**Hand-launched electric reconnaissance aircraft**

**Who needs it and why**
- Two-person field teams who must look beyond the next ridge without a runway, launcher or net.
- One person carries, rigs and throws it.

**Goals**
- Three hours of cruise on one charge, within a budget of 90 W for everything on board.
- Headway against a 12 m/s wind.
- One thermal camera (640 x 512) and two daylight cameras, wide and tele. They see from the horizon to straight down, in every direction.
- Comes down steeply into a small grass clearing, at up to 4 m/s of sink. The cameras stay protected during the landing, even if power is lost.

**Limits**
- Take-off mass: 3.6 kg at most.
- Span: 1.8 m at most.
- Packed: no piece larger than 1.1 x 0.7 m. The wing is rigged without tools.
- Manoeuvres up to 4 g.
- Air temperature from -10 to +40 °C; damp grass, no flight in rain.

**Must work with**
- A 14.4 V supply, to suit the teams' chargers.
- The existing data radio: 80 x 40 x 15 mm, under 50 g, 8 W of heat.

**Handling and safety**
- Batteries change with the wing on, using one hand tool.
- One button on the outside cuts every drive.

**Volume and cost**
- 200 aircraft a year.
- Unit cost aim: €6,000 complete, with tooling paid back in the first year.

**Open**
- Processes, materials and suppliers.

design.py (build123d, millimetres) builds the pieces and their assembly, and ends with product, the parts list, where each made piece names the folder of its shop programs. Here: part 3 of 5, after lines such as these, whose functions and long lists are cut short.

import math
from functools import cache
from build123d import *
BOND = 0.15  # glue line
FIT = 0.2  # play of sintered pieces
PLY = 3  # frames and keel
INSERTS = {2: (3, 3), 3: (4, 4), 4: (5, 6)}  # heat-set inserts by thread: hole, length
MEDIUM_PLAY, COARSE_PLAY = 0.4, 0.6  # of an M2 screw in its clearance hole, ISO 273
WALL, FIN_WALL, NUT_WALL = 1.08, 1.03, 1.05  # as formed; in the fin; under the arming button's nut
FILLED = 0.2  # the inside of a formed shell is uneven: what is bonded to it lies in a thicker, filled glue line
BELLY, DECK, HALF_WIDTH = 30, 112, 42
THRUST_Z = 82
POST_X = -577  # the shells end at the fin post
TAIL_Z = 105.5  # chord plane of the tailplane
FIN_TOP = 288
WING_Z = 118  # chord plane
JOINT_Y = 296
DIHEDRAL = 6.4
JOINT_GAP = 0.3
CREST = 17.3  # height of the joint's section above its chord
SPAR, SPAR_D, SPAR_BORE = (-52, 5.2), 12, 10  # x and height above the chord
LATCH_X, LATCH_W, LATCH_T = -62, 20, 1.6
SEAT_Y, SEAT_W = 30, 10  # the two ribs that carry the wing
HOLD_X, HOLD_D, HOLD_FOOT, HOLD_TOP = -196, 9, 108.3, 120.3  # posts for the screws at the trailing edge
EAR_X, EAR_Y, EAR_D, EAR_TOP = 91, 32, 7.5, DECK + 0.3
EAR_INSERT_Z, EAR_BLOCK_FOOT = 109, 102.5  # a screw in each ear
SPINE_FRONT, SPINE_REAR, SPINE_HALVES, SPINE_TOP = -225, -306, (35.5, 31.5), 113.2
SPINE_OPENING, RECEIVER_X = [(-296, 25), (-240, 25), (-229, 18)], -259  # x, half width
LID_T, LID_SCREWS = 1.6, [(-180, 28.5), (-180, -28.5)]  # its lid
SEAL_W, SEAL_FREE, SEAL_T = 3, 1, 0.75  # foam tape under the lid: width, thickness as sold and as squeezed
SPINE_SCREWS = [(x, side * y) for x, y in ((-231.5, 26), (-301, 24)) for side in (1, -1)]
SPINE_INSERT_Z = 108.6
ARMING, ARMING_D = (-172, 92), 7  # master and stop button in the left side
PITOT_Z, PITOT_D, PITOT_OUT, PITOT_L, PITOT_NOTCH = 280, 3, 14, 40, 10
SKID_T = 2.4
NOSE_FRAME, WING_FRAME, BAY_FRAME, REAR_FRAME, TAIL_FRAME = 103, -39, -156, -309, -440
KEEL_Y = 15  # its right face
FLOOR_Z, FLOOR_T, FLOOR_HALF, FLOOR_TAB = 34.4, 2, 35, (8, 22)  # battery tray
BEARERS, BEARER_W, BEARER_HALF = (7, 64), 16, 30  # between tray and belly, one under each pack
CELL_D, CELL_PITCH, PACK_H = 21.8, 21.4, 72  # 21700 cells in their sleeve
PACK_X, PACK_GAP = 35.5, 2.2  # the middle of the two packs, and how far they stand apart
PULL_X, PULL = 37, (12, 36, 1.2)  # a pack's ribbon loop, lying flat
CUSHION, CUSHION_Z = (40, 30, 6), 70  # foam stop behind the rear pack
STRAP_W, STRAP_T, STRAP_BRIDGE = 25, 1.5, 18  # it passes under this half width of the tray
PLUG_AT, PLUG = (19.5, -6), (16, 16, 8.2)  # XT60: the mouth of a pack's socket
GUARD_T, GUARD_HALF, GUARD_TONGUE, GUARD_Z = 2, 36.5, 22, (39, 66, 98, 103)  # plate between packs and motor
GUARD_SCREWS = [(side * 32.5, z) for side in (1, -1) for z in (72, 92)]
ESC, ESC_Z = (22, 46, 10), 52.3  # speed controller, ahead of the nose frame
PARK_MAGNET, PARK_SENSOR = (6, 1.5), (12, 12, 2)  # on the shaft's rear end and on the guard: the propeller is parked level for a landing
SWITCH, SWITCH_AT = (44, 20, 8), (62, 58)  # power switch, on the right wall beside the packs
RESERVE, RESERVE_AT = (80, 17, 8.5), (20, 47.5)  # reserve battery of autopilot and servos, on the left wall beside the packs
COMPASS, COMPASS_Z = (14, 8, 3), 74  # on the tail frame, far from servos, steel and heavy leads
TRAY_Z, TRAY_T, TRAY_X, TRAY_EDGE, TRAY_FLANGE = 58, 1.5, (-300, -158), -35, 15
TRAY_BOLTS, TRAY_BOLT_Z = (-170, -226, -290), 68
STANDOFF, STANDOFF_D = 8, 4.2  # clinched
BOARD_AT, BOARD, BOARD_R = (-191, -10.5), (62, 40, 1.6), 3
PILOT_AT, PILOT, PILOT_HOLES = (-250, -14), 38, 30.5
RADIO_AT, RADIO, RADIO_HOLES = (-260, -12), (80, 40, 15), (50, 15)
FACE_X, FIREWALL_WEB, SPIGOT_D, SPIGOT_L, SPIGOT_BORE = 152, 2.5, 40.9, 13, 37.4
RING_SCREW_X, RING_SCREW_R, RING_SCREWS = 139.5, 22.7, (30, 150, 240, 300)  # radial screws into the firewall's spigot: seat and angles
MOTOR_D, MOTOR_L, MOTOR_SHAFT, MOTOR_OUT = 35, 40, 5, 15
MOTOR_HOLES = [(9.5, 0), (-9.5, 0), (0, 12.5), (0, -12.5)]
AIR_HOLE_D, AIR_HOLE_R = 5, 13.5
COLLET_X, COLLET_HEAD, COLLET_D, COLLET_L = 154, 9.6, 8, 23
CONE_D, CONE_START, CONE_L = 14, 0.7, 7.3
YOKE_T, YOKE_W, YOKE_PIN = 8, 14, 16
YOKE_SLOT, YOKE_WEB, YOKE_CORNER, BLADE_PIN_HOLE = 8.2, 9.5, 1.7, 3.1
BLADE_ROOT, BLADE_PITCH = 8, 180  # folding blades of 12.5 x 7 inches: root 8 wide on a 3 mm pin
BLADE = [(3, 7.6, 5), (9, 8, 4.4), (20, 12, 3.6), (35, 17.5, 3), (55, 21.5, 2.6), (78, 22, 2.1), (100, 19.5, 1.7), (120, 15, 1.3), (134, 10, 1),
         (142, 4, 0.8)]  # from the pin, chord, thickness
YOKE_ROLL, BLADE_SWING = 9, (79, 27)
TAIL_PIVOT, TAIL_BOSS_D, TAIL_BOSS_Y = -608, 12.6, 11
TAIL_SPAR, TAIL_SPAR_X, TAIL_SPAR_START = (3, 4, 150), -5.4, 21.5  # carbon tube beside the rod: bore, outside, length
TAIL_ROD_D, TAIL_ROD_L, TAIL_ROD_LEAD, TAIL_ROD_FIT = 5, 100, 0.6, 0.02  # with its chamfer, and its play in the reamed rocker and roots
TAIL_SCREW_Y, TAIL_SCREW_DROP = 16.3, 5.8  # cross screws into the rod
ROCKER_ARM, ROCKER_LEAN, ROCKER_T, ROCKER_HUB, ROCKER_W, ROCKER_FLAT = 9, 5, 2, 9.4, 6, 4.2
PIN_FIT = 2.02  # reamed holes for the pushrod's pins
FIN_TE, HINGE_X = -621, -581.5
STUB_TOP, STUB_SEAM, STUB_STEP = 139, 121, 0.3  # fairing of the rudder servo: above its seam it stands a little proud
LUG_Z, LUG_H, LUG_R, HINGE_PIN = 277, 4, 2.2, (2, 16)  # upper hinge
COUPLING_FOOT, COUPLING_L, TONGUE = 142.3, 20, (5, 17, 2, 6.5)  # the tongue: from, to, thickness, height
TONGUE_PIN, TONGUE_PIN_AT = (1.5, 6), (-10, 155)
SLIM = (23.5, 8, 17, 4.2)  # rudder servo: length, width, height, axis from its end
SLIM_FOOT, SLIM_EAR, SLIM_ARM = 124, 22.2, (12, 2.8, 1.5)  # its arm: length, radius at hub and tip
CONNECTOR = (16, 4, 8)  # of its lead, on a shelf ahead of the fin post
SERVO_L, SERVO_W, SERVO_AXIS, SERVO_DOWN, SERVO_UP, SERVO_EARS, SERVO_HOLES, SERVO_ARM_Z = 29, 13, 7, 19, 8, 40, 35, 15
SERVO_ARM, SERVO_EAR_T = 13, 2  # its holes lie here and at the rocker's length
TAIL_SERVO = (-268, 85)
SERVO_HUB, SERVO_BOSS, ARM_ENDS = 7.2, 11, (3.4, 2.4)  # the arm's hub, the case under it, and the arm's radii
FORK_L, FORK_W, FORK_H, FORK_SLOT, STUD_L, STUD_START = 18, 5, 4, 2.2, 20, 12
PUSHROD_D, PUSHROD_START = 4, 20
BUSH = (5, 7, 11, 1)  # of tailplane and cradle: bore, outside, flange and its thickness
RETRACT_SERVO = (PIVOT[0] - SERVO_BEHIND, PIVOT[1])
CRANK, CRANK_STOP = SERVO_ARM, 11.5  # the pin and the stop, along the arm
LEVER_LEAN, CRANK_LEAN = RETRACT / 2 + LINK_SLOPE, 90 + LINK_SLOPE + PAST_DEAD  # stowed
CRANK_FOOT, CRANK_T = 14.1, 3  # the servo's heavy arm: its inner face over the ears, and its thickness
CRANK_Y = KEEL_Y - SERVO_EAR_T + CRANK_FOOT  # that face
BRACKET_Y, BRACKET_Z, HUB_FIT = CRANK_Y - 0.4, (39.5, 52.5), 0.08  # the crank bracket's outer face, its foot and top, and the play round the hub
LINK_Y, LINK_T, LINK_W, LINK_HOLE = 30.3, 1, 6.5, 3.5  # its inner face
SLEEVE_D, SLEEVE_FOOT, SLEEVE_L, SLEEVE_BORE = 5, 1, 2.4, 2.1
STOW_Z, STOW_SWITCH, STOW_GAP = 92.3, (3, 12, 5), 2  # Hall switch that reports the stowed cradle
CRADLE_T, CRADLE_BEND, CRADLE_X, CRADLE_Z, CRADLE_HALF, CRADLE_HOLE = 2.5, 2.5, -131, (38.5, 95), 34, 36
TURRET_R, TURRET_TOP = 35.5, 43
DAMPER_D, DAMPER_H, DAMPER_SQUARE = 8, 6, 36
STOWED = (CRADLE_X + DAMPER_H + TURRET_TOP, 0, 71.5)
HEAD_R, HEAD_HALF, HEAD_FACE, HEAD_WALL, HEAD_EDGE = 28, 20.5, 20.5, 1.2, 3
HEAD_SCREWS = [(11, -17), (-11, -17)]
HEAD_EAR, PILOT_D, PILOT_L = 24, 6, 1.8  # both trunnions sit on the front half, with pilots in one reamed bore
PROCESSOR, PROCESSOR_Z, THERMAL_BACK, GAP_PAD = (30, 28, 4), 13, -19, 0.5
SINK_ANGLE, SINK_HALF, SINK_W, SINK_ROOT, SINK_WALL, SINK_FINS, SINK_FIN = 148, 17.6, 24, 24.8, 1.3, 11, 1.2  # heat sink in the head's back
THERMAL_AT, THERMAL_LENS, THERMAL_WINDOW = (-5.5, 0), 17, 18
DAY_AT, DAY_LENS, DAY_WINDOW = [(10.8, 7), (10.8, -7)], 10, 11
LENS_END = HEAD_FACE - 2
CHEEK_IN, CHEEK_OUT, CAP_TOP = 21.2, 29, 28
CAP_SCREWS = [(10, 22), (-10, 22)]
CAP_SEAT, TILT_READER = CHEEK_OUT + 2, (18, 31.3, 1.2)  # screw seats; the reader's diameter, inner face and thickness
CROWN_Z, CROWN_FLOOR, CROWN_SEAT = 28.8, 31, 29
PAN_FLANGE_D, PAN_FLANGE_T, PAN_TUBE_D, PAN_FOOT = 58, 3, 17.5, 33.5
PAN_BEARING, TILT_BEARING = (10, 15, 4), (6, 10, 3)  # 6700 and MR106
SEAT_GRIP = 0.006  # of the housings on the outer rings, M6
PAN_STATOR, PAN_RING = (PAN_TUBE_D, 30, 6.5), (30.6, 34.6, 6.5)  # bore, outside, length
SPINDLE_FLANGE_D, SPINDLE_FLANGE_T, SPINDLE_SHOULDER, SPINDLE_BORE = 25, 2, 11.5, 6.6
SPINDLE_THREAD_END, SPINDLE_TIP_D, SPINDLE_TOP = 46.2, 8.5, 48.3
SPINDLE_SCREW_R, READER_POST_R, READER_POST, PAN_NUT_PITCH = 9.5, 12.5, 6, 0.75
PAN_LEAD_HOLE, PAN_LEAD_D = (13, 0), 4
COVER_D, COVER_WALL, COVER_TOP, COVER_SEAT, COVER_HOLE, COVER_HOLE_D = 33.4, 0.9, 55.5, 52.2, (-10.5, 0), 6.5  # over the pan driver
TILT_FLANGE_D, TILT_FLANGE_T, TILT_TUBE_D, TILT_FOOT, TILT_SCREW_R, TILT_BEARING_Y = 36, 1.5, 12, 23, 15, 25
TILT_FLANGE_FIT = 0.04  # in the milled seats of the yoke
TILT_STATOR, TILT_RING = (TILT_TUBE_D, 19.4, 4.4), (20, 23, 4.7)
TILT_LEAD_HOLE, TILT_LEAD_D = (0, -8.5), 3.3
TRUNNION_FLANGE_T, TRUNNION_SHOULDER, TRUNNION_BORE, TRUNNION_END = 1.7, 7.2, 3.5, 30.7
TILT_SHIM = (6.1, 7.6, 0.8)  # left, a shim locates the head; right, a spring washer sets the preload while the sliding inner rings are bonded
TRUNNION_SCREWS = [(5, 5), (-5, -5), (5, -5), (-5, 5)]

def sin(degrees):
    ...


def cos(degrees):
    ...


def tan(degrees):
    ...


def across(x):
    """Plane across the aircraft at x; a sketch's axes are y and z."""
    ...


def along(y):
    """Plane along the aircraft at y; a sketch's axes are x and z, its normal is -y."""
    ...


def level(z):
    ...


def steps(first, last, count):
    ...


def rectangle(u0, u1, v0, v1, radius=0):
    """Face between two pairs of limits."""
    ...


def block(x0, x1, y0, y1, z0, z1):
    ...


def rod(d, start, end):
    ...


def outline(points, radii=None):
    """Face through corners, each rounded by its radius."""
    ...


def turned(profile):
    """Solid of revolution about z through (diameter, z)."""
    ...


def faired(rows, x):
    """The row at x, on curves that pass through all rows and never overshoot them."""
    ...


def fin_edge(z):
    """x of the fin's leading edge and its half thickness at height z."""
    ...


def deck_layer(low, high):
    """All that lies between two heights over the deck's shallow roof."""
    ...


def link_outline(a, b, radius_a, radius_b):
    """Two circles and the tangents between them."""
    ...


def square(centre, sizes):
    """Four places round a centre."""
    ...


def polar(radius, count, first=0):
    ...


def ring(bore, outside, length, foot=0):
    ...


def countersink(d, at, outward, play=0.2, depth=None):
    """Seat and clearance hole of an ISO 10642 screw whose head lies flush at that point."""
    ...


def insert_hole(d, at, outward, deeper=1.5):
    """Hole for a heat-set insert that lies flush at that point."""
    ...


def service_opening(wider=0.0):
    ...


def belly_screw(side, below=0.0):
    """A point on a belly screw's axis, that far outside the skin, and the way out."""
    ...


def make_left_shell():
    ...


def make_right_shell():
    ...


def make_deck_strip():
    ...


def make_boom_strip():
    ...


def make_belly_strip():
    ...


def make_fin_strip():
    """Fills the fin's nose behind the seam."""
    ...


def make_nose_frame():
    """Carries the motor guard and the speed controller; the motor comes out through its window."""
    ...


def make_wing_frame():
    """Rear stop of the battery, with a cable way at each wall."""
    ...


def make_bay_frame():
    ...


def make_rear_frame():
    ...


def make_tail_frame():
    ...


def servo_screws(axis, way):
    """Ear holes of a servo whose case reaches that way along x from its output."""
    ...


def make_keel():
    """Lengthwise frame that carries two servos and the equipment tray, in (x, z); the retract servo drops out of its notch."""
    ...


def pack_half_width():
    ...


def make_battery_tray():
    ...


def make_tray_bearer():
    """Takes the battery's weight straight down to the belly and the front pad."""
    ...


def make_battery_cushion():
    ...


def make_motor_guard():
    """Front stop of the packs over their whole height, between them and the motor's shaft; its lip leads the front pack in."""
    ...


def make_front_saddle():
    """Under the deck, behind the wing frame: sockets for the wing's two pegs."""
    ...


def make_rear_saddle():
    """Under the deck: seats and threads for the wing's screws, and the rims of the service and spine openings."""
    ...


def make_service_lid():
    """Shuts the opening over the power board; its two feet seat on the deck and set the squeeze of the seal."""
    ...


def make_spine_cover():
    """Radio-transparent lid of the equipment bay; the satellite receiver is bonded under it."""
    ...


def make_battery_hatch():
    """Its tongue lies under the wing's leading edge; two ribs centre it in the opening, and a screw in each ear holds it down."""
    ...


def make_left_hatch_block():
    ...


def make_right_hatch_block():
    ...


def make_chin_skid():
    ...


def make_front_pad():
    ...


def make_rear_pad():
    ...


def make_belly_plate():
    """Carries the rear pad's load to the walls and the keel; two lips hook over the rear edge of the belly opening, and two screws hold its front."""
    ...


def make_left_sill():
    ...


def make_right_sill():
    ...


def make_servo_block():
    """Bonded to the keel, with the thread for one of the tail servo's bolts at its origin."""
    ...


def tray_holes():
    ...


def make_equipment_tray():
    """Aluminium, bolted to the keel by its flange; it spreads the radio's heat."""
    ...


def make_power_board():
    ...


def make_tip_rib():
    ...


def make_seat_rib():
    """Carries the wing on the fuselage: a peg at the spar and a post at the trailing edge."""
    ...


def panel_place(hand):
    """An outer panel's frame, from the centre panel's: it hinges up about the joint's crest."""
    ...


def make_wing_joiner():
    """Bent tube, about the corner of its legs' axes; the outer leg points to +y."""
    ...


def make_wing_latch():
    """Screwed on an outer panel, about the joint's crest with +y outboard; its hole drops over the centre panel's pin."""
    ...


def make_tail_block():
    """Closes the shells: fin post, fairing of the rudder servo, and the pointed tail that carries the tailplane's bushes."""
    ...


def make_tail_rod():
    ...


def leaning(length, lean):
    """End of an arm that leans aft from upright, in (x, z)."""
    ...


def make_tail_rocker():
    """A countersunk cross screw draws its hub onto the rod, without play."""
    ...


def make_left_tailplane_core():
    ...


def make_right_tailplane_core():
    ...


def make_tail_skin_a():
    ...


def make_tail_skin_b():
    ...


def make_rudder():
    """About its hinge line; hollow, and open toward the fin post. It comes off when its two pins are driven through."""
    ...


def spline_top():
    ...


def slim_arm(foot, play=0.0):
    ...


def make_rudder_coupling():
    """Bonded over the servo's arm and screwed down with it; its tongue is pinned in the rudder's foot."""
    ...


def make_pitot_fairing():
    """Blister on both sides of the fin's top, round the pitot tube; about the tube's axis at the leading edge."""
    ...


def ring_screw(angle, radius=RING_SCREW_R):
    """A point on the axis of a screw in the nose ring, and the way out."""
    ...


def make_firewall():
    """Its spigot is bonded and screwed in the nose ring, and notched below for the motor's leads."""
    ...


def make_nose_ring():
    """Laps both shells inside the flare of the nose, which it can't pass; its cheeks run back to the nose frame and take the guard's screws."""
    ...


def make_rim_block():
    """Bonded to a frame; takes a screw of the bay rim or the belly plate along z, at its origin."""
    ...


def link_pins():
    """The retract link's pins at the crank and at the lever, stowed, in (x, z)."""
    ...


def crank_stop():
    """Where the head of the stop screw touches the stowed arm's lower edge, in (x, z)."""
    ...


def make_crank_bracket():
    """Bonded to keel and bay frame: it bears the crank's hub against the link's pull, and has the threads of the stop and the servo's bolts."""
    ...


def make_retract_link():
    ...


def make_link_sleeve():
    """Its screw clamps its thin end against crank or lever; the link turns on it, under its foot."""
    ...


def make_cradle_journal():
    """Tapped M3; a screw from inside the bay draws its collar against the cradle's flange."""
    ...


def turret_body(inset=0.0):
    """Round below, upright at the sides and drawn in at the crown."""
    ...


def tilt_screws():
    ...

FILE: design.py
def make_turret_yoke():
    """The pan motor's magnet ring lies in its crown, the tilt bearings in its cheeks."""
    ring_foot = CROWN_FLOOR + SPINDLE_FLANGE_T
    with BuildPart() as yoke:
        add(turret_body())
        add(block(-40, 40, -CHEEK_IN, CHEEK_IN, -40, CROWN_Z), mode=Mode.SUBTRACT)
        add(turret_body(1.4) & block(-40, 40, -40, 40, CROWN_FLOOR, TURRET_TOP), mode=Mode.SUBTRACT)
        add(turned([(PAN_RING[0], CROWN_FLOOR), (PAN_RING[1] + 3, CROWN_FLOOR), (PAN_RING[1] + 3, ring_foot + 5), (PAN_RING[1] + 0.9, ring_foot + 5),
                    (PAN_RING[1] + 0.1, ring_foot + 4.5), (PAN_RING[1] + 0.1, ring_foot), (PAN_RING[0], ring_foot)]))
        add(ring(SPINDLE_FLANGE_D + 0.2, SPINDLE_FLANGE_D + 2.4, 1, CROWN_FLOOR))  # centres the spindle
        add(block(-2, 2, -26, 26, CROWN_FLOOR - 1.2, CROWN_FLOOR + 1.2), mode=Mode.SUBTRACT)  # flat cables from the slip ring
        for x, y in polar(SPINDLE_SCREW_R, 4, 45):
            add(countersink(2, (x, y, CROWN_SEAT), (0, 0, -1), MEDIUM_PLAY), mode=Mode.SUBTRACT)
        for side in (1, -1):
            seat, out = side * (CHEEK_OUT - TILT_FLANGE_T), (0, side, 0)
            add(block(-40, 40, side * CHEEK_OUT, side * 40, -40, CAP_TOP), mode=Mode.SUBTRACT)
            add([rod(TILT_RING[1] + 1, (0, 0, 0), (0, side * 40, 0)), rod(TILT_FLANGE_D + TILT_FLANGE_FIT, (0, seat, 0), (0, side * 40, 0))], mode=Mode.SUBTRACT)
            add([block(-4, 4, side * (CHEEK_IN + 1.5), side * 30, 20, CAP_TOP - 0.01), block(-2, 2, side * (CHEEK_IN + 1.5), side * 27.5, 21, CROWN_FLOOR + 1)],
                mode=Mode.SUBTRACT)
            for way in (1, -1):
                add(block(way * 14, way * 19, side * (CHEEK_IN + 1.2), side * 30, 14, CAP_TOP - 1.5), mode=Mode.SUBTRACT)
            for x, z in tilt_screws():
                add(insert_hole(2, (x, seat, z), out), mode=Mode.SUBTRACT)
            for x, z in CAP_SCREWS:
                add(insert_hole(2, (x, side * CHEEK_OUT, z), out, 2.5), mode=Mode.SUBTRACT)
    return yoke.part


def make_cheek_cap():
    """Covers the left cheek; turned about the pan axis, the right."""
    reader_back = TILT_READER[1] + TILT_READER[2]
    with BuildPart() as cap:
        add(turret_body() & block(-40, 40, CHEEK_OUT, 40, -40, CAP_TOP - FIT))
        add(turret_body(1.1) & block(-40, 40, CHEEK_OUT - 1, reader_back, -40, CAP_TOP - 1.3), mode=Mode.SUBTRACT)
        for x, z in CAP_SCREWS:
            add(rod(6.6, (x, CHEEK_OUT, z), (x, 40, z)) & turret_body(0.5))
            add([rod(2.3, (x, 0, z), (x, 40, z)), rod(4.5, (x, CAP_SEAT, z), (x, 40, z))], mode=Mode.SUBTRACT)
    return cap.part


def pan_housing_profile():
    under, seat, width = TURRET_TOP - PAN_FLANGE_T, PAN_BEARING[1] - SEAT_GRIP, PAN_BEARING[2]
    outside = [(PAN_TUBE_D - 0.65, PAN_FOOT), (PAN_TUBE_D - 0.05, PAN_FOOT + 0.3), (PAN_TUBE_D - 0.05, under), (PAN_FLANGE_D, under), (PAN_FLANGE_D, TURRET_TOP)]
    inside = [(seat + 0.6, TURRET_TOP), (seat, TURRET_TOP - 0.3), (seat, TURRET_TOP - width), (seat - 1.4, TURRET_TOP - width),
              (seat - 1.4, PAN_FOOT + width), (seat, PAN_FOOT + width), (seat, PAN_FOOT + 0.3), (seat + 0.6, PAN_FOOT)]
    return outside, inside


def pan_housing_holes():
    """Tapped holes: (places, thread)."""
    return [(square((0, 0), (DAMPER_SQUARE, DAMPER_SQUARE)), 3), (polar(READER_POST_R, 2, 90), 2)]


def make_pan_housing():
    with BuildPart() as housing:
        add(turned(sum(pan_housing_profile(), [])))
        for places, d in [*pan_housing_holes(), ([PAN_LEAD_HOLE], PAN_LEAD_D)]:
            with Locations([(x, y, TURRET_TOP) for x, y in places]):
                Hole(d / 2, PAN_FLANGE_T + 0.5)
    return housing.part


def make_pan_cover():
    """Houses the pan driver, its encoder and the slip ring; the driver's two screws hold it."""
    with BuildPart() as cover:
        add(rod(COVER_D, (0, 0, TURRET_TOP + 0.1), (0, 0, COVER_TOP)))
        chamfer(cover.edges().sort_by(Axis.Z)[-1], 0.4)
        add(rod(COVER_D - 2 * COVER_WALL, (0, 0, TURRET_TOP), (0, 0, COVER_TOP - COVER_WALL)), mode=Mode.SUBTRACT)
        for x, y in polar(READER_POST_R, 2, 90):
            add(rod(7.4, (x, y, TURRET_TOP + READER_POST + 1.2), (x, y, COVER_TOP - 0.5)))
            add([rod(2.2, (x, y, TURRET_TOP), (x, y, COVER_TOP)), rod(4.2, (x, y, COVER_SEAT), (x, y, COVER_TOP))], mode=Mode.SUBTRACT)
        with Locations((*COVER_HOLE, COVER_TOP)):
            Hole(COVER_HOLE_D / 2, COVER_WALL + 1)
    return cover.part


def spindle_outside():
    top, d = CROWN_FLOOR + SPINDLE_FLANGE_T, PAN_BEARING[0]
    return [(SPINDLE_FLANGE_D, CROWN_FLOOR), (SPINDLE_FLANGE_D, top), (SPINDLE_SHOULDER, top), (SPINDLE_SHOULDER, PAN_FOOT), (d, PAN_FOOT),
            (d, SPINDLE_THREAD_END - 0.5),
            (d - 1, SPINDLE_THREAD_END), (SPINDLE_TIP_D - 0.05, SPINDLE_THREAD_END), (SPINDLE_TIP_D - 0.05, SPINDLE_TOP)]


def make_pan_spindle():
    with BuildPart() as spindle:
        add(turned([(SPINDLE_BORE, CROWN_FLOOR), *spindle_outside(), (SPINDLE_BORE, SPINDLE_TOP)]))
        with Locations([(x, y, CROWN_FLOOR + SPINDLE_FLANGE_T) for x, y in polar(SPINDLE_SCREW_R, 4, 45)]):
            Hole(1, SPINDLE_FLANGE_T)
    return spindle.part


def tilt_housing_profile():
    """(diameter, z), with z outward from the head's centre."""
    under, seat, width = CHEEK_OUT - TILT_FLANGE_T, TILT_BEARING[1] - SEAT_GRIP, TILT_BEARING[2]
    outside = [(TILT_TUBE_D - 0.05, TILT_FOOT), (TILT_TUBE_D - 0.05, under), (TILT_FLANGE_D, under), (TILT_FLANGE_D, CHEEK_OUT)]
    inside = [(seat - 1.4, CHEEK_OUT), (seat - 1.4, TILT_BEARING_Y + width), (seat, TILT_BEARING_Y + width), (seat, TILT_FOOT + 0.3), (seat + 0.6, TILT_FOOT)]
    return outside, inside


def make_tilt_housing():
    with BuildPart() as housing:
        add(turned(sum(tilt_housing_profile(), [])))
        for x, y in tilt_screws():
            add(countersink(2, (x, y, CHEEK_OUT), (0, 0, 1)), mode=Mode.SUBTRACT)
        with Locations((*TILT_LEAD_HOLE, CHEEK_OUT)):
            Hole(TILT_LEAD_D / 2, TILT_FLANGE_T)
    return housing.part


def trunnion_outside():
    top, d, shoulder = HEAD_HALF + TRUNNION_FLANGE_T, TILT_BEARING[0] - 0.02, TILT_BEARING_Y - TILT_SHIM[2]
    return [(TILT_RING[1], HEAD_HALF), (TILT_RING[1], top - 0.4), (TILT_RING[0] - 0.05, top - 0.4), (TILT_RING[0] - 0.05, top), (TRUNNION_SHOULDER, top),
            (TRUNNION_SHOULDER, shoulder), (d, shoulder), (d, TRUNNION_END - 0.3), (d - 0.6, TRUNNION_END)]


def trunnion_pilot():
    d, foot = PILOT_D - 0.02, HEAD_HALF - PILOT_L
    return [(d - 0.6, foot), (d, foot + 0.3), (d, HEAD_HALF)]

def make_trunnion():
    with BuildPart() as trunnion:
        add(turned([(TRUNNION_BORE, HEAD_HALF - PILOT_L), *trunnion_pilot(), *trunnion_outside(), (TRUNNION_BORE, TRUNNION_END)]))
        for x, y in TRUNNION_SCREWS:
            add(countersink(2, (x, y, HEAD_HALF + TRUNNION_FLANGE_T), (0, 0, 1)), mode=Mode.SUBTRACT)
    return trunnion.part


def head_body(inset=0.0):
    r, half = HEAD_R - inset, HEAD_HALF - inset
    return Rot(90, 0, 0) * Solid.revolve(Plane.XZ * outline([(0, -half), (r, -half), (r, half), (0, half)], [0, HEAD_EDGE - inset, HEAD_EDGE - inset]), 360, Axis.Z)


def head_shell(way):
    """The front (1) or rear (-1) half of the head, with a stop rib that meets the crown."""
    with BuildPart() as shell:
        add(head_body() & block(0, HEAD_FACE if way > 0 else -40, -40, 40, -40, 40))
        add(head_body(HEAD_WALL) & block(-40, HEAD_FACE - 5, -40, 40, -40, 40), mode=Mode.SUBTRACT)
        add(Rot(0, 31 if way > 0 else -111, 0) * block(-1, 1, -4, 4, HEAD_R - 0.6, HEAD_R + 2))
        for y, z in HEAD_SCREWS:
            add(rod(6.6, (0, y, z), (way * 30, y, z)) & head_body(0.6) & block(-40, HEAD_FACE - 1, -40, 40, -40, 40))
            add([insert_hole(2, (0, y, z), (-1, 0, 0), 3)] if way > 0 else [rod(2.3, (0, y, z), (-30, y, z)), rod(4.4, (-4, y, z), (-30, y, z))], mode=Mode.SUBTRACT)
    return shell.part


def make_head_front():
    """Carries the cameras, and both trunnions on two round ears that are faced and reamed in line."""
    with BuildPart() as front:
        add(head_shell(1))
        for side in (1, -1):
            face = side * HEAD_HALF
            add([rod(d, (0, face, 0), (0, face - side * depth, 0)) for d, depth in ((HEAD_EAR, HEAD_WALL), (PILOT_D + 5, PILOT_L + 0.2))])
            for x, z in TRUNNION_SCREWS:
                add(rod(6, (x, face - side * 4, z), (x, face, z)))
                add(insert_hole(2, (x, face, z), (0, side, 0)), mode=Mode.SUBTRACT)
        add(rod(PILOT_D, (0, -30, 0), (0, 30, 0)), mode=Mode.SUBTRACT)
        add((head_body(HEAD_WALL - 0.3) - head_body(HEAD_WALL + 1)) & block(0, 2, -14, 14, -40, 40))
        add((head_body(HEAD_WALL + 0.1) - head_body(HEAD_WALL + 1)) & block(-2, 1, -14, 14, -40, 40))  # lips that locate the rear half
        for (y, z), lens, window in [(THERMAL_AT, THERMAL_LENS, THERMAL_WINDOW), *((at, DAY_LENS, DAY_WINDOW) for at in DAY_AT)]:
            for d, first, last in ((lens + 0.2, HEAD_FACE - 6, LENS_END), (lens - 2, HEAD_FACE - 6, HEAD_FACE), (window + 0.3, HEAD_FACE - 1, HEAD_FACE)):
                add(rod(d, (first, y, z), (last, y, z)), mode=Mode.SUBTRACT)
    return front.part


def make_head_rear():
    with BuildPart() as rear:
        add(head_shell(-1))
        add(rod(HEAD_EAR + FIT, (0, -30, 0), (0, 30, 0)), mode=Mode.SUBTRACT)
        extrude(along(0) * Rot(0, 0, SINK_ANGLE) * rectangle(0, HEAD_R + 1, -SINK_HALF - BOND, SINK_HALF + BOND), amount=SINK_W / 2 + BOND, both=True, mode=Mode.SUBTRACT)
    return rear.part


def sink_section():
    """In the head's (x, z): a finned arc, a shelf over the processor and a flat behind the thermal camera."""
    shelf, back = PROCESSOR_Z + PROCESSOR[2] + GAP_PAD, THERMAL_BACK - GAP_PAD
    turn = Rot(0, 0, SINK_ANGLE)
    with BuildSketch() as section:
        Circle(HEAD_R)
        add([turn * rectangle(0, HEAD_R, v - SINK_FIN / 2, v + SINK_FIN / 2)
             for v in steps(SINK_FIN / 2 - SINK_HALF, SINK_HALF - SINK_FIN / 2, SINK_FINS - 1)], mode=Mode.INTERSECT)
        Circle(SINK_ROOT)
        add(turn * rectangle(0, HEAD_R, -SINK_HALF, SINK_HALF), mode=Mode.INTERSECT)
        add(Face(Wire.make_circle(SINK_ROOT - SINK_WALL)) & rectangle(back, HEAD_R, -HEAD_R, HEAD_R), mode=Mode.SUBTRACT)
        add(Face(Wire.make_circle(SINK_ROOT - 0.5)) & rectangle(-HEAD_R, 6, shelf, shelf + SINK_WALL))
        fillet(section.vertices(), 0.4)
    return section.face()


def make_head_sink():
    """Aluminium profile, bonded in the head's back; it takes the heat of processor and thermal camera out to the air."""
    with BuildPart() as sink:
        extrude(sink_section(), amount=SINK_W / 2, both=True)
    return sink.part


# ---------------------------------------------------------------- bought parts
def solid_of(*pieces, less=()):
    with BuildPart() as piece:
        add(list(pieces))
        if less:
            add(list(less), mode=Mode.SUBTRACT)
    return piece.part


def hexagon(flats, foot, height):
    return Solid.extrude(level(foot) * outline(polar(flats / 2 / cos(30), 6)), (0, 0, height))


def shank(d, length):
    return [(0, -length), (0.78 * d, -length), (d, -length + 0.12 * d)]


@cache
def make_socket_screw(d, length):
    head = {2: 3.8, 3: 5.5, 4: 7}[d]
    return solid_of(turned([*shank(d, length), (d, 0), (head, 0), (head, 0.9 * d), (head - 0.2 * d, d), (0, d)]), less=[hexagon(0.77 * d, 0.45 * d, d)])


@cache
def make_button_screw(length):
    """ISO 7380 M3."""
    return solid_of(turned([*shank(3, length), (3, 0), (5.7, 0), (5.7, 0.25), (5.1, 0.7), (3.9, 1.25), (2.5, 1.65), (0, 1.65)]), less=[hexagon(2, 0.6, 2)])


@cache
def make_countersunk_screw(length, d=2):
    """ISO 10642."""
    return solid_of(turned([*shank(d, length), (d, -0.62 * d), (2.24 * d, 0), (0, 0)]), less=[hexagon(0.65 * d, -0.44 * d, d)])


def make_washer(d):
    """ISO 7089."""
    return make_tube(*{2: (2.2, 5, 0.3), 3: (3.2, 7, 0.5)}[d])


def make_spring_washer():
    """Bowed; drawn 0.2 higher than the gap in which it presses."""
    bore, outside, gap = TILT_SHIM
    with BuildPart() as washer:
        with BuildSketch(along(0)):
            with BuildLine():
                for rise in (0, 0.1):
                    ThreePointArc((-outside / 2, rise - 0.1), (0, gap + rise), (outside / 2, rise - 0.1))
                for x in (-outside / 2, outside / 2):
                    Line((x, -0.1), (x, 0))
            make_face()
        extrude(amount=outside, both=True)
        add(ring(bore, outside - 0.1, 4, -1), mode=Mode.INTERSECT)
    return washer.part


def make_spring_pin(d, length):
    """ISO 8752, drawn a little into the hole that it presses on."""
    return solid_of(turned([(0.6 * d, 0), (0.9 * d, 0), (d + 0.06, 0.4), (d + 0.06, length - 0.4), (0.9 * d, length), (0.6 * d, length)]),
                    less=[block(0, d, -0.05, 0.05, 0, length)])


def make_tapping_screw():
    return solid_of(turned([(0, -6.5), (0.4, -6.5), (2.2, -4.7), (2.2, 0), (4.2, 0), (4.2, 1), (2.8, 1.8), (0, 1.8)]),
                    less=[block(-1.1, 1.1, -0.25, 0.25, 0.9, 2), block(-0.25, 0.25, -1.1, 1.1, 0.9, 2)])


@cache
def make_nut(d, flats, height, collar=0):
    return solid_of(hexagon(flats, 0, height), *([ring(d, flats - 0.4, collar, height)] if collar else []), less=[rod(d, (0, 0, 0), (0, 0, height))])


@cache
def make_insert(d):
    return solid_of(ring(d, *INSERTS[d], -INSERTS[d][1]))


@cache
def make_pin(d, length):
    return solid_of(turned([(0, 0), (0.8 * d, 0), (d, 0.1 * d), (d, length - 0.1 * d), (0.8 * d, length), (0, length)]))


@cache
def make_tube(bore, outside, length):
    return solid_of(ring(bore, outside, length))


def make_stud():
    return solid_of(rod(2, (0, 0, 0), (0, 0, -STUD_L)))


def make_standoff():
    return solid_of(ring(3, STANDOFF_D, STANDOFF))


def make_reader_post():
    return solid_of(hexagon(3.5, 0, READER_POST), rod(2, (0, 0, 0), (0, 0, -2.4)), less=[rod(2, (0, 0, 2), (0, 0, READER_POST))])


def make_bush(bore, outside, flange, flange_t):
    """Flanged polymer bush, 5 long, with its bore as pressed in; the flange stands on z = 0."""
    return solid_of(turned([(bore + 0.03, flange_t), (flange, flange_t), (flange, 0), (outside, 0), (outside, flange_t - 4.5), (outside - 0.6, flange_t - 5),
                            (bore + 0.03, flange_t - 5)]))


@cache
def make_bearing_ring(size, outer):
    bore, outside, width = size
    middle = (bore + outside) / 2
    seat, race, edge = (outside, middle + 0.05, -0.4) if outer else (bore, middle - 0.05, 0.4)
    return solid_of(turned([(race, 0), (seat + edge, 0), (seat, 0.2), (seat, width - 0.2), (seat + edge, width), (race, width)]))


def make_stator(size, poles):
    bore, outside, length = size
    slots = [Rot(0, 0, a) * block(bore / 2 + 1.2, outside, -0.4, 0.4, 0, length) for a in steps(0, 360, poles)[:-1]]
    return solid_of(ring(bore, outside, length), less=slots)


def make_motor_stator():
    """Face, bearing tube and windings; the face lies on z = 0 and the shaft points to +z."""
    windings = Pos(0, 0, -32) * make_stator((12, 28, 25), 12)
    return solid_of(turned([(MOTOR_SHAFT + 0.1, 0), (MOTOR_D - 2, 0), (MOTOR_D, -1), (MOTOR_D, -6), (12, -6), (12, -35), (MOTOR_SHAFT + 0.1, -35)]), windings,
                    less=[*(rod(3, (x, y, 0), (x, y, -5)) for x, y in MOTOR_HOLES), *(rod(AIR_HOLE_D, (x, y, 0), (x, y, -6)) for x, y in polar(AIR_HOLE_R, 4, 45))])


def make_motor_bell():
    return solid_of(turned([(0, MOTOR_OUT), (MOTOR_SHAFT - 0.8, MOTOR_OUT), (MOTOR_SHAFT, MOTOR_OUT - 0.4), (MOTOR_SHAFT, -35.1), (10, -35.1), (10, -37),
                            (28.6, -37), (28.6, -6.5),
                            (MOTOR_D, -6.5), (MOTOR_D, -MOTOR_L + 2), (MOTOR_D - 4, -MOTOR_L), (10, -MOTOR_L), (10, -MOTOR_L - 2), (0, -MOTOR_L - 2)]),
                    less=[rod(6, (x, y, -36), (x, y, -MOTOR_L)) for x, y in polar(10, 6)])


def make_blade():
    """About its pin, which lies along y; it reaches out along x and pulls toward +z."""
    def section(u, chord, thickness):
        twist = math.degrees(math.atan(BLADE_PITCH / (2 * math.pi * (YOKE_PIN + u)))) * min(max(u - 6, 0) / 24, 1)
        return across(u) * Rot(0, 0, twist) * Face(Wire.make_ellipse(chord / 2, thickness / 2))

    with BuildPart() as blade:
        loft([section(u, *faired(BLADE, u)) for u in steps(BLADE[0][0], BLADE[-1][0], 20)])
        add(rod(BLADE_ROOT + 1, (0, -BLADE_ROOT / 2, 0), (0, BLADE_ROOT / 2, 0)))
        add(rod(BLADE_PIN_HOLE, (0, -BLADE_ROOT, 0), (0, BLADE_ROOT, 0)), mode=Mode.SUBTRACT)
    return blade.part


def make_servo_case():
    """The ears lie on z = 0, the output is on the z axis and the case reaches to -x."""
    middle = SERVO_AXIS - SERVO_L / 2
    with BuildPart() as case:
        extrude(level(-SERVO_DOWN) * rectangle(SERVO_AXIS - SERVO_L, SERVO_AXIS, -SERVO_W / 2, SERVO_W / 2, 1), amount=SERVO_DOWN + SERVO_UP)
        extrude(rectangle(middle - SERVO_EARS / 2, middle + SERVO_EARS / 2, -SERVO_W / 2, SERVO_W / 2, 1.5), amount=SERVO_EAR_T)
        add(rod(SERVO_BOSS, (0, 0, 0), (0, 0, SERVO_UP + 3.5)))
        add([rod(5.1, (0, 0, SERVO_UP), (0, 0, SERVO_ARM_Z)), *(rod(2.2, (x, 0, 0), (x, 0, 2)) for x, _ in servo_screws((0, 0), -1))], mode=Mode.SUBTRACT)
    return case.part


def make_servo_arm():
    with BuildPart() as arm:
        add([rod(5, (0, 0, SERVO_UP), (0, 0, SERVO_ARM_Z)), rod(SERVO_HUB, (0, 0, SERVO_UP + 4), (0, 0, SERVO_ARM_Z + 1)),
             rod(4, (0, 0, SERVO_ARM_Z), (0, 0, SERVO_ARM_Z + 2.4))])
        extrude(level(SERVO_ARM_Z) * link_outline((0, 0), (SERVO_ARM, 0), *ARM_ENDS), amount=1, both=True)
        add([rod(d, (x, 0, 0), (x, 0, 20)) for x, d in ((ROCKER_ARM, PIN_FIT), (SERVO_ARM, 2))], mode=Mode.SUBTRACT)
    return arm.part


def make_crank_arm():
    """The retract servo's heavy arm, with one tapped hole; its centre screw is sunk, so that the link passes over it."""
    with BuildPart() as arm:
        add([rod(5, (0, 0, SERVO_UP), (0, 0, CRANK_FOOT)), rod(SERVO_HUB, (0, 0, SERVO_UP + 4), (0, 0, CRANK_FOOT + CRANK_T))])
        extrude(level(CRANK_FOOT) * link_outline((0, 0), (CRANK, 0), *ARM_ENDS), amount=CRANK_T)
        add(rod(2, (CRANK, 0, 0), (CRANK, 0, 20)), mode=Mode.SUBTRACT)
    return arm.part


def make_slim_servo_case():
    length, width, height, axis = SLIM
    ear = STUB_TOP - SLIM_FOOT
    return solid_of(block(axis - length, axis, -width / 2, width / 2, 0, height), block(-SLIM_EAR - 2.4, 0, -3.5, 3.5, ear, ear + 1),
                    less=[rod(4.1, (0, 0, height - 3), (0, 0, height)), rod(2.3, (-SLIM_EAR, 0, 0), (-SLIM_EAR, 0, height))])


def make_slim_servo_output():
    top = spline_top() - SLIM_FOOT
    return solid_of(rod(4, (0, 0, SLIM[2] - 3), (0, 0, top)), slim_arm(COUPLING_FOOT - SLIM_FOOT), less=[rod(2, (0, 0, 0), (0, 0, top))])


def make_fork():
    """Fork head with an M2 thread along +x; its pin lies on the z axis."""
    with BuildPart() as fork:
        extrude(outline([(-2.2, -FORK_H / 2), (FORK_L - 5, -FORK_H / 2), (FORK_L - 5, FORK_H / 2), (-2.2, FORK_H / 2)], [1.9, 0, 0, 1.9]), amount=FORK_W / 2,
                both=True)
        add(rod(FORK_H - 0.2, (FORK_L - 6, 0, 0), (FORK_L, 0, 0)))
        add([block(-3, 10, -3, 3, -FORK_SLOT / 2, FORK_SLOT / 2), rod(2, (0, 0, -3), (0, 0, 3)), rod(2, (10, 0, 0), (FORK_L, 0, 0))], mode=Mode.SUBTRACT)
    return fork.part


def make_damper():
    return solid_of(turned([(0, -3.5), (3, -3.5), (3, 0), (DAMPER_D, 0), (DAMPER_D, 1), (DAMPER_D - 1, DAMPER_H / 2), (DAMPER_D, DAMPER_H - 1), (DAMPER_D, DAMPER_H),
                            (3, DAMPER_H), (3, 2), (0, 2)]))


def make_battery():
    """Eight upright cells under a sleeve, with the XT60 socket and a pull loop on top; two packs nest, one turned round, about the origin."""
    row = CELL_PITCH * sin(60)
    cells = [(k * CELL_PITCH, y) for y, places in ((row, (0, 1, 2)), (0, (0.5, 1.5, 2.5)), (-row, (1, 2))) for k in places]
    with BuildPart() as pack:
        with BuildSketch():
            add(outline([cells[k] for k in (0, 2, 5, 7, 6)]))
            offset(amount=5)
            with Locations(cells):
                Circle(CELL_D / 2)
        extrude(amount=PACK_H)
        add(Pos(PULL_X, 0, PACK_H) * make_module(*PULL))
        add(pack_socket() * block(-PLUG[0], 0, -PLUG[1] / 2, PLUG[1] / 2, 0, PLUG[2]))
        add(pack_socket() * plug_nose(), mode=Mode.SUBTRACT)
    return pack.part


def pack_socket():
    """The mouth of a pack's socket, with x the way out."""
    return Pos(*PLUG_AT, PACK_H) * Rot(0, 0, -90)


def plug_nose(grip=0.0):
    """The keyed part of an XT60 plug: plus lies on its square side, at +y, and minus on its chamfered one."""
    return Solid.extrude(across(0) * outline([(6.8, 1 - grip), (-4.6, 1 - grip), (-6.8, 3), (-6.8, 5.2), (-4.6, 7.2 + grip), (6.8, 7.2 + grip)]), (-7, 0, 0))


def make_battery_plug():
    return solid_of(block(0, PLUG[0] - 7, -PLUG[1] / 2, PLUG[1] / 2, 0.2, PLUG[2]), plug_nose(0.01))


def make_strap():
    """Round both packs and under the middle of the tray."""
    half, floor = pack_half_width(), FLOOR_Z + FLOOR_T
    side = [(STRAP_BRIDGE + 2, FLOOR_Z), (half - 3, floor - 0.2), (half, floor), (half, floor + PACK_H)]
    with BuildPart() as strap:
        with BuildSketch(across(-STRAP_W / 2)):
            loop = outline([*side, *((-y, z) for y, z in side[::-1])])
            offset(loop, amount=STRAP_T)
            add(loop, mode=Mode.SUBTRACT)
        extrude(amount=STRAP_W)
    return strap.part


def make_service_seal():
    return solid_of(Solid.extrude(level(DECK - 10) * (service_opening(SEAL_W + 0.2) - service_opening(0.2)).face(), (0, 0, 20)) & deck_layer(SEAL_T - SEAL_FREE, SEAL_T))


def make_speed_controller():
    """Board and capacitors in a sleeve, with a finned plate toward the air that comes in."""
    length, width, height = ESC
    return solid_of(make_module(*ESC), less=[block(x - 0.7, x + 0.7, -width / 2, -7, height - 3, height) for x in steps(-7.5, 7.5, 5)]
                    + [block(x - 0.7, x + 0.7, 7, width / 2, height - 3, height) for x in steps(-7.5, 7.5, 5)])


def make_module(length, width, height, radius=1.5):
    """A small cased or sleeved unit that stands on z = 0."""
    with BuildPart() as module:
        with BuildSketch():
            RectangleRounded(length, width, radius)
        extrude(amount=height)
    return module.part


def make_autopilot():
    """Board with its sensor case, plugs and four damping grommets."""
    holes = square((0, 0), (PILOT_HOLES, PILOT_HOLES))
    return solid_of(Pos(0, 0, 1.2) * make_module(PILOT, PILOT, 1.6, 3), block(-10, 10, -10, 10, 2, 9), *(rod(6, (x, y, 0), (x, y, 4)) for x, y in holes),
                    *(Rot(0, 0, a) * block(-10, 10, 13.5, PILOT / 2, 2, 7) for a in (0, 90, 180, 270)), less=[rod(3.2, (x, y, 0), (x, y, 4)) for x, y in holes])


def make_radio():
    """Hangs under z = 0, with two antenna sockets aft."""
    return solid_of(Pos(0, 0, -RADIO[2]) * make_module(*RADIO, 3), *(rod(4, (-RADIO[0] / 2 - 4, y, -7), (0, y, -7)) for y in (-6, 10)),
                    less=[rod(2, (x, y, 0), (x, y, -6)) for x, y in square((0, 0), RADIO_HOLES)])


def make_airspeed_sensor():
    return solid_of(make_module(14, 16, 7), *(rod(2.4, (0, y, 4.5), (-10, y, 4.5)) for y in (-2.5, 2.5)))


def make_arming_button():
    """The panel's outer face lies on z = 0."""
    return solid_of(turned([(0, 2.5), (5, 2.5), (5, 1.2), (10, 1.2), (10, 0), (ARMING_D, 0), (ARMING_D, -7), (6, -7), (6, -14), (0, -14)]))


def make_pitot_tube():
    return solid_of(turned([(1.2, 0), (2, 0), (PITOT_D, -1.5), (PITOT_D, 6 - PITOT_L), (2, 6 - PITOT_L), (2, -PITOT_L), (1.2, -PITOT_L)]))


def make_thermal_camera():
    """Looks along +z; the origin is at the head's centre plane."""
    return solid_of(block(-10.5, 10.5, -10.5, 10.5, THERMAL_BACK, 0), rod(THERMAL_LENS, (0, 0, 0), (0, 0, LENS_END)))


def make_day_camera(length):
    return solid_of(block(-5.2, 5.2, -5.2, 5.2, LENS_END - length, LENS_END - length + 4), rod(DAY_LENS, (0, 0, LENS_END - length + 1), (0, 0, LENS_END)))


@cache
def make_disc(d, thickness):
    return solid_of(rod(d, (0, 0, 0), (0, 0, thickness)))


def make_pan_reader():
    return solid_of(ring(4.1, 31, 1.2), block(7, 13, -4, 4, 1, 2.4), block(-13, -8, -5, 5, 1, 4.2),
                    less=[rod(2.2, (x, y, 0), (x, y, 2)) for x, y in polar(READER_POST_R, 2, 90)])


def make_slip_ring_body():
    return solid_of(turned([(0, -12), (SPINDLE_BORE - 0.1, -12), (SPINDLE_BORE - 0.1, 0), (4.1, 0), (4.1, -8), (0, -8)]))


def make_slip_ring_shaft():
    return solid_of(rod(4, (0, 0, -8), (0, 0, 3)))


# ---------------------------------------------------------------- places
UP, DOWN, FORE, AFT, LEFT, RIGHT = (0, 0, 1), (0, 0, -1), (1, 0, 0), (-1, 0, 0), (0, 1, 0), (0, -1, 0)
SIDES = (1, -1)  # left, right


def at(point, z=UP, x=None):
    """A place whose z axis points that way."""
    return Location(Plane(origin=point, z_dir=z, x_dir=x or (FORE if abs(Vector(z).X) < 0.5 else LEFT)))


def beside(point, y):
    """A point (x, z) at that y."""
    return Vector(tuple(point)[0], y, tuple(point)[1])


def spot(place, point=(0, 0, 0)):
    return [round(v, 3) for v in (place * Pos(*point)).position]


def way(place, direction):
    return [round(v, 5) for v in (place * Pos(*direction)).position - place.position]


WING = Pos(0, 0, WING_Z)
PANELS = {side: WING * panel_place(side) for side in SIDES}
LATCHES = {side: WING * Pos(LATCH_X, side * (JOINT_Y + JOINT_GAP), CREST) * Rot(0, 0, 90 - 90 * side) for side in SIDES}
JOINER_CORNER = JOINT_Y + JOINT_GAP + (CREST - SPAR[1]) * tan(DIHEDRAL / 2)
CENTRE_SPAR_L = 2 * JOINT_Y - 4
NOSE = at((FACE_X, 0, THRUST_Z), FORE)
MOTOR = NOSE * Pos(0, 0, -FIREWALL_WEB)
HUB = at((COLLET_X, 0, THRUST_Z), FORE) * Rot(0, 0, YOKE_ROLL)
YOKE = HUB * Pos(0, 0, CONE_START + CONE_L + YOKE_T / 2)
BLADE_PINS = [YOKE * Rot(0, 0, turn) * Pos(YOKE_PIN, 0, 0) for turn in (0, 180)]
TURRET = Pos(*STOWED) * Rot(0, -90, 0)
CHEEKS = [TURRET * at((0, 0, 0), (0, side, 0), (-side, 0, 0)) for side in SIDES]
CAPS = [TURRET * Rot(0, 0, turn) for turn in (0, 180)]
LENSES = [TURRET * at((0, y, z), FORE) for y, z in (THERMAL_AT, *DAY_AT)]
TAIL = Pos(TAIL_PIVOT, 0, TAIL_Z)
SERVOS = [at(beside(RETRACT_SERVO, KEEL_Y - SERVO_EAR_T), LEFT, FORE), at(beside(TAIL_SERVO, KEEL_Y), RIGHT, AFT)]
SERVO_BOLTS = servo_screws(RETRACT_SERVO, -1) + servo_screws(TAIL_SERVO, 1)
ARM_WAYS = [beside(leaning(1, CRANK_LEAN), 0), beside(leaning(1, ROCKER_LEAN), 0)]
CRANK_PIN, LEVER_PIN = link_pins()
SLEEVES = [at(beside(CRANK_PIN, CRANK_Y + CRANK_T + SLEEVE_L), RIGHT), at(beside(LEVER_PIN, CRADLE_HALF - CRADLE_T - SLEEVE_L), LEFT)]
PUSH_PINS = [beside(centre, 0) + ARM_WAYS[1] * ROCKER_ARM for centre in (TAIL_SERVO, (TAIL_PIVOT, TAIL_Z))]  # at the servo, at the rocker
FORKS = [at(a, LEFT, (b - a).normalized()) for a, b in (PUSH_PINS, PUSH_PINS[::-1])]
PUSHROD_L = round((PUSH_PINS[1] - PUSH_PINS[0]).length - 2 * PUSHROD_START)
BELLY_BLOCKS = [at(*belly_screw(side, -WALL - FILLED)) for side in SIDES]
BOARD_Z = TRAY_Z + STANDOFF
STOW = Pos(BAY_FRAME + PLY, 0, STOW_Z)
PACKS = [Pos(PACK_X, 0, FLOOR_Z + FLOOR_T) * Rot(0, 0, turn) * Pos(PACK_GAP / 2, 0) for turn in (0, 180)]  # front, rear
PLUGS = [pack * pack_socket() for pack in PACKS]
ANTENNA, ANTENNA_Y, ANTENNA_Z = (48, 8, 0.8), (-24, 26), 82
AIRSPEED_AT = (-275, -12)
SWITCH_Y = WALL - HALF_WIDTH
READER_Z = TURRET_TOP + READER_POST
PITOT = Pos(fin_edge(PITOT_Z)[0], 0, PITOT_Z)

if __name__ == "__main__":
    servo_case, fork, stud, blade = make_servo_case(), make_fork(), make_stud(), make_blade()
    seat_rib, tip_rib, joiner, latch, rim_block = make_seat_rib(), make_tip_rib(), make_wing_joiner(), make_wing_latch(), make_rim_block()
    battery, plug, servo_block = make_battery(), make_battery_plug(), make_servo_block()
    trunnion, tilt_housing, cheek_cap, damper, standoff = make_trunnion(), make_tilt_housing(), make_cheek_cap(), make_damper(), make_standoff()
    bush, bearer, sleeve, journal, tail_skins = make_bush(*BUSH), make_tray_bearer(), make_link_sleeve(), make_cradle_journal(), (make_tail_skin_a(),
        make_tail_skin_b())
    antenna, reader_post, fairing = make_module(*ANTENNA), make_reader_post(), make_pitot_fairing()

    assembly = Compound(children=[
        Location() * make_left_shell(),  # Left shell-1
        Location() * make_right_shell(),  # Right shell-1
        Location() * make_deck_strip(),  # Deck strip-1
        Location() * make_boom_strip(),  # Boom strip-1
        Location() * make_belly_strip(),  # Belly strip-1
        Location() * make_fin_strip(),  # Fin strip-1
        Location() * make_left_sill(),  # Left sill-1
        Location() * make_right_sill(),  # Right sill-1
        at((NOSE_FRAME, 0, 0), FORE) * make_nose_frame(),  # Nose frame-1
        at((WING_FRAME, 0, 0), FORE) * make_wing_frame(),  # Wing frame-1
        at((BAY_FRAME, 0, 0), FORE) * make_bay_frame(),  # Bay frame-1
        at((REAR_FRAME, 0, 0), FORE) * make_rear_frame(),  # Rear frame-1
        at((TAIL_FRAME, 0, 0), FORE) * make_tail_frame(),  # Tail frame-1
        at((0, KEEL_Y + PLY, 0), RIGHT) * make_keel(),  # Keel-1
        Pos(0, 0, FLOOR_Z) * make_battery_tray(),  # Battery tray-1
        *[Pos(x, 0, 0) * bearer for x in BEARERS],  # Tray bearer
        at((WING_FRAME + PLY, 0, CUSHION_Z), FORE, UP) * make_battery_cushion(),  # Battery cushion-1
        Location() * make_front_saddle(),  # Front saddle-1
        Location() * make_rear_saddle(),  # Rear saddle-1
        *[Pos(HOLD_X, side * SEAT_Y, HOLD_FOOT) * make_insert(4) for side in SIDES],  # Saddle insert
        *[Pos(x, y, SPINE_INSERT_Z) * make_insert(2) for x, y in SPINE_SCREWS],  # Spine insert
        Location() * make_spine_cover(),  # Spine cover-1
        *[Pos(x, y, SPINE_TOP) * make_countersunk_screw(8) for x, y in SPINE_SCREWS],  # Spine screw
        at((RECEIVER_X, 0, DECK), DOWN) * make_module(32, 32, 8, 4),  # Satellite receiver-1
        at((TAIL_FRAME + PLY, 0, COMPASS_Z), FORE) * make_module(*COMPASS),  # Compass-1
        Location() * make_service_lid(),  # Service lid-1
        Location() * make_service_seal(),  # Service seal-1
        *[Pos(x, y, SPINE_INSERT_Z) * make_insert(2) for x, y in LID_SCREWS],  # Lid insert
        *[Pos(x, y, SPINE_TOP) * make_countersunk_screw(8) for x, y in LID_SCREWS],  # Lid screw
        Location() * make_battery_hatch(),  # Battery hatch-1
        Location() * make_left_hatch_block(),  # Left hatch block-1
        Location() * make_right_hatch_block(),  # Right hatch block-1
        *[Pos(EAR_X, side * EAR_Y, EAR_INSERT_Z) * make_insert(3) for side in SIDES],  # Hatch insert
        *[Pos(EAR_X, side * EAR_Y, EAR_TOP) * make_button_screw(8) for side in SIDES],  # Hatch screw
        Location() * make_chin_skid(),  # Chin skid-1
        Location() * make_front_pad(),  # Front pad-1
        Location() * make_rear_pad(),  # Rear pad-1
        Location() * make_belly_plate(),  # Belly plate-1
        *[place * make_insert(3) for place in BELLY_BLOCKS],  # Belly insert
        *[at(*belly_screw(side, SKID_T)) * make_countersunk_screw(8, 3) for side in SIDES],  # Belly screw
        *[place * battery for place in PACKS],  # Battery
        Pos(PACK_X, 0, 0) * make_strap(),  # Battery strap-1
        *[place * plug for place in PLUGS],  # Battery plug
        at(beside(SWITCH_AT, SWITCH_Y), LEFT) * make_module(*SWITCH),  # Power switch-1
        at(beside(RESERVE_AT, HALF_WIDTH - WALL), RIGHT) * make_module(*RESERVE),  # Reserve battery-1
        at((NOSE_FRAME + PLY, 0, ESC_Z), FORE, UP) * make_speed_controller(),  # Speed controller-1
        Location() * make_motor_guard(),  # Motor guard-1
        *[at((NOSE_FRAME + PLY, y, z), AFT) * make_insert(3) for y, z in GUARD_SCREWS],  # Guard insert
        *[at((NOSE_FRAME - GUARD_T, y, z), AFT) * make_button_screw(10) for y, z in GUARD_SCREWS],  # Guard screw
        Location() * make_equipment_tray(),  # Equipment tray-1
        *[at((x, KEEL_Y + PLY, TRAY_BOLT_Z), LEFT) * make_washer(3) for x in TRAY_BOLTS],  # Tray washer
        *[at((x, KEEL_Y + PLY + 0.5, TRAY_BOLT_Z), LEFT) * make_button_screw(8) for x in TRAY_BOLTS],  # Tray bolt
        *[at((x, KEEL_Y - TRAY_T, TRAY_BOLT_Z), RIGHT) * make_nut(3, 5.5, 2.4) for x in TRAY_BOLTS],  # Tray nut
        *[Pos(x, y, TRAY_Z) * standoff for x, y in tray_holes()[0]],  # Standoff
        Pos(*BOARD_AT, BOARD_Z) * make_power_board(),  # Power board-1
        *[Pos(x, y, BOARD_Z + BOARD[2]) * make_button_screw(6) for x, y in tray_holes()[0][:4]],  # Board screw
        Pos(*PILOT_AT, BOARD_Z) * make_autopilot(),  # Autopilot-1
        *[Pos(x, y, BOARD_Z + 4) * make_button_screw(8) for x, y in tray_holes()[0][4:]],  # Autopilot screw
        Pos(*RADIO_AT, TRAY_Z) * make_radio(),  # Radio-1
        *[Pos(x, y, TRAY_Z + TRAY_T) * make_socket_screw(2, 6) for x, y in tray_holes()[1]],  # Radio screw
        *[at((REAR_FRAME, y, ANTENNA_Z), AFT, UP) * antenna for y in ANTENNA_Y],  # Antenna
        Pos(*AIRSPEED_AT, TRAY_Z + TRAY_T) * make_airspeed_sensor(),  # Airspeed sensor-1
        at(beside(ARMING, HALF_WIDTH), LEFT) * make_arming_button(),  # Arming button-1
        at(beside(ARMING, HALF_WIDTH - NUT_WALL), RIGHT) * make_nut(ARMING_D, 10, 2),  # Button nut-1
        PITOT * at((PITOT_OUT, 0, 0), FORE) * make_pitot_tube(),  # Pitot tube-1

        PITOT * fairing,  # Pitot fairing-1
        # servos and links
        *[place * servo_case for place in SERVOS],  # Servo case
        at(SERVOS[0].position, LEFT, ARM_WAYS[0]) * make_crank_arm(),  # Crank arm-1
        at(SERVOS[1].position, RIGHT, ARM_WAYS[1]) * make_servo_arm(),  # Servo arm-1
        *[at(beside(hole, KEEL_Y - SERVO_EAR_T), RIGHT) * make_socket_screw(2, 8) for hole in SERVO_BOLTS],  # Servo bolt
        *[at(beside(hole, KEEL_Y + PLY), RIGHT) * make_insert(2) for hole in SERVO_BOLTS],  # Servo insert
        *[at(beside(hole, KEEL_Y + PLY), RIGHT, away) * servo_block for hole, away in zip(SERVO_BOLTS[2:], (FORE, AFT))],  # Servo block
        Location() * make_crank_bracket(),  # Crank bracket-1
        at(beside(crank_stop(), BRACKET_Y), LEFT) * make_insert(2),  # Stop insert-1
        at(beside(crank_stop(), BRACKET_Y), LEFT) * make_socket_screw(2, 4),  # Stop screw-1
        at(beside(CRANK_PIN, LINK_Y), LEFT, beside(LEVER_PIN - CRANK_PIN, 0)) * make_retract_link(),  # Retract link-1
        *[place * sleeve for place in SLEEVES],  # Link sleeve
        SLEEVES[0] * Rot(180, 0, 0) * make_socket_screw(2, 5),  # Crank screw-1
        SLEEVES[1] * Rot(180, 0, 0) * make_socket_screw(2, 8),  # Link screw-1
        at(beside(LEVER_PIN, CRADLE_HALF), LEFT) * make_nut(2, 4, 1.6),  # Link nut-1
        *[place * fork for place in FORKS],  # Fork
        *[place * Pos(0, 0, -FORK_W / 2) * make_pin(2, FORK_W) for place in FORKS],  # Fork pin
        *[place * at((STUD_START, 0, 0), AFT) * stud for place in FORKS],  # Link stud
        *[place * at((FORK_L, 0, 0), FORE) * make_nut(2, 4, 1.6) for place in FORKS],  # Fork nut
        FORKS[0] * at((PUSHROD_START, 0, 0), FORE) * make_tube(2.1, PUSHROD_D, PUSHROD_L),  # Pushrod-1
        # tail
        Location() * make_tail_block(),  # Tail block-1
        *[at((TAIL_PIVOT, side * TAIL_BOSS_Y, TAIL_Z), (0, side, 0)) * bush for side in SIDES],  # Tail bush
        at((TAIL_PIVOT, TAIL_ROD_L / 2, TAIL_Z), RIGHT) * make_tail_rod(),  # Tail rod-1
        at((TAIL_PIVOT, 0, TAIL_Z), RIGHT) * make_tail_rocker(),  # Tail rocker-1
        at((TAIL_PIVOT, 0, TAIL_Z - ROCKER_FLAT), DOWN) * make_countersunk_screw(6),  # Rocker screw-1
        TAIL * make_left_tailplane_core(),  # Left tailplane core-1
        TAIL * make_right_tailplane_core(),  # Right tailplane core-1
        *[TAIL * at((TAIL_SPAR_X, side * TAIL_SPAR_START, 0), (0, side, 0)) * make_tube(*TAIL_SPAR) for side in SIDES],  # Tail spar
        *[TAIL * Rot(turn, 0, 0) * tail_skins[0] for turn in (0, 180)],  # Tail skin A
        *[TAIL * Rot(turn, 0, 0) * tail_skins[1] for turn in (0, 180)],  # Tail skin B
        *[at((TAIL_PIVOT, side * TAIL_SCREW_Y, TAIL_Z - TAIL_SCREW_DROP), DOWN) * make_countersunk_screw(8) for side in SIDES],  # Tailplane screw
        Pos(HINGE_X, 0, SLIM_FOOT) * make_slim_servo_case(),  # Rudder servo case-1
        Pos(HINGE_X, 0, SLIM_FOOT) * make_slim_servo_output(),  # Rudder servo output-1
        Pos(HINGE_X - SLIM_EAR, 0, STUB_TOP + 1) * make_tapping_screw(),  # Rudder servo screw-1
        Pos(POST_X + 2 + CONNECTOR[0] / 2, 0, SLIM_FOOT) * make_module(*CONNECTOR, 0.5),  # Rudder connector-1
        Pos(HINGE_X, 0, 0) * make_rudder_coupling(),  # Rudder coupling-1
        Pos(HINGE_X, 0, spline_top() + 2) * make_socket_screw(2, 6),  # Coupling screw-1
        Pos(HINGE_X, 0, 0) * make_rudder(),  # Rudder-1
        Pos(HINGE_X, 0, FIN_TOP - HINGE_PIN[1]) * make_spring_pin(*HINGE_PIN),  # Hinge pin-1
        Pos(HINGE_X, 0, 0) * at(beside(TONGUE_PIN_AT, -TONGUE_PIN[1] / 2), LEFT) * make_spring_pin(*TONGUE_PIN),  # Tongue pin-1
        # propeller drive
        NOSE * make_firewall(),  # Firewall-1
        Location() * make_nose_ring(),  # Nose ring-1
        *[at(*ring_screw(angle)) * make_socket_screw(2, 4) for angle in RING_SCREWS],  # Ring screw
        MOTOR * make_motor_stator(),  # Motor stator-1
        MOTOR * make_motor_bell(),  # Motor bell-1
        MOTOR * at((0, 0, -MOTOR_L - 2), DOWN) * make_disc(*PARK_MAGNET),  # Park magnet-1
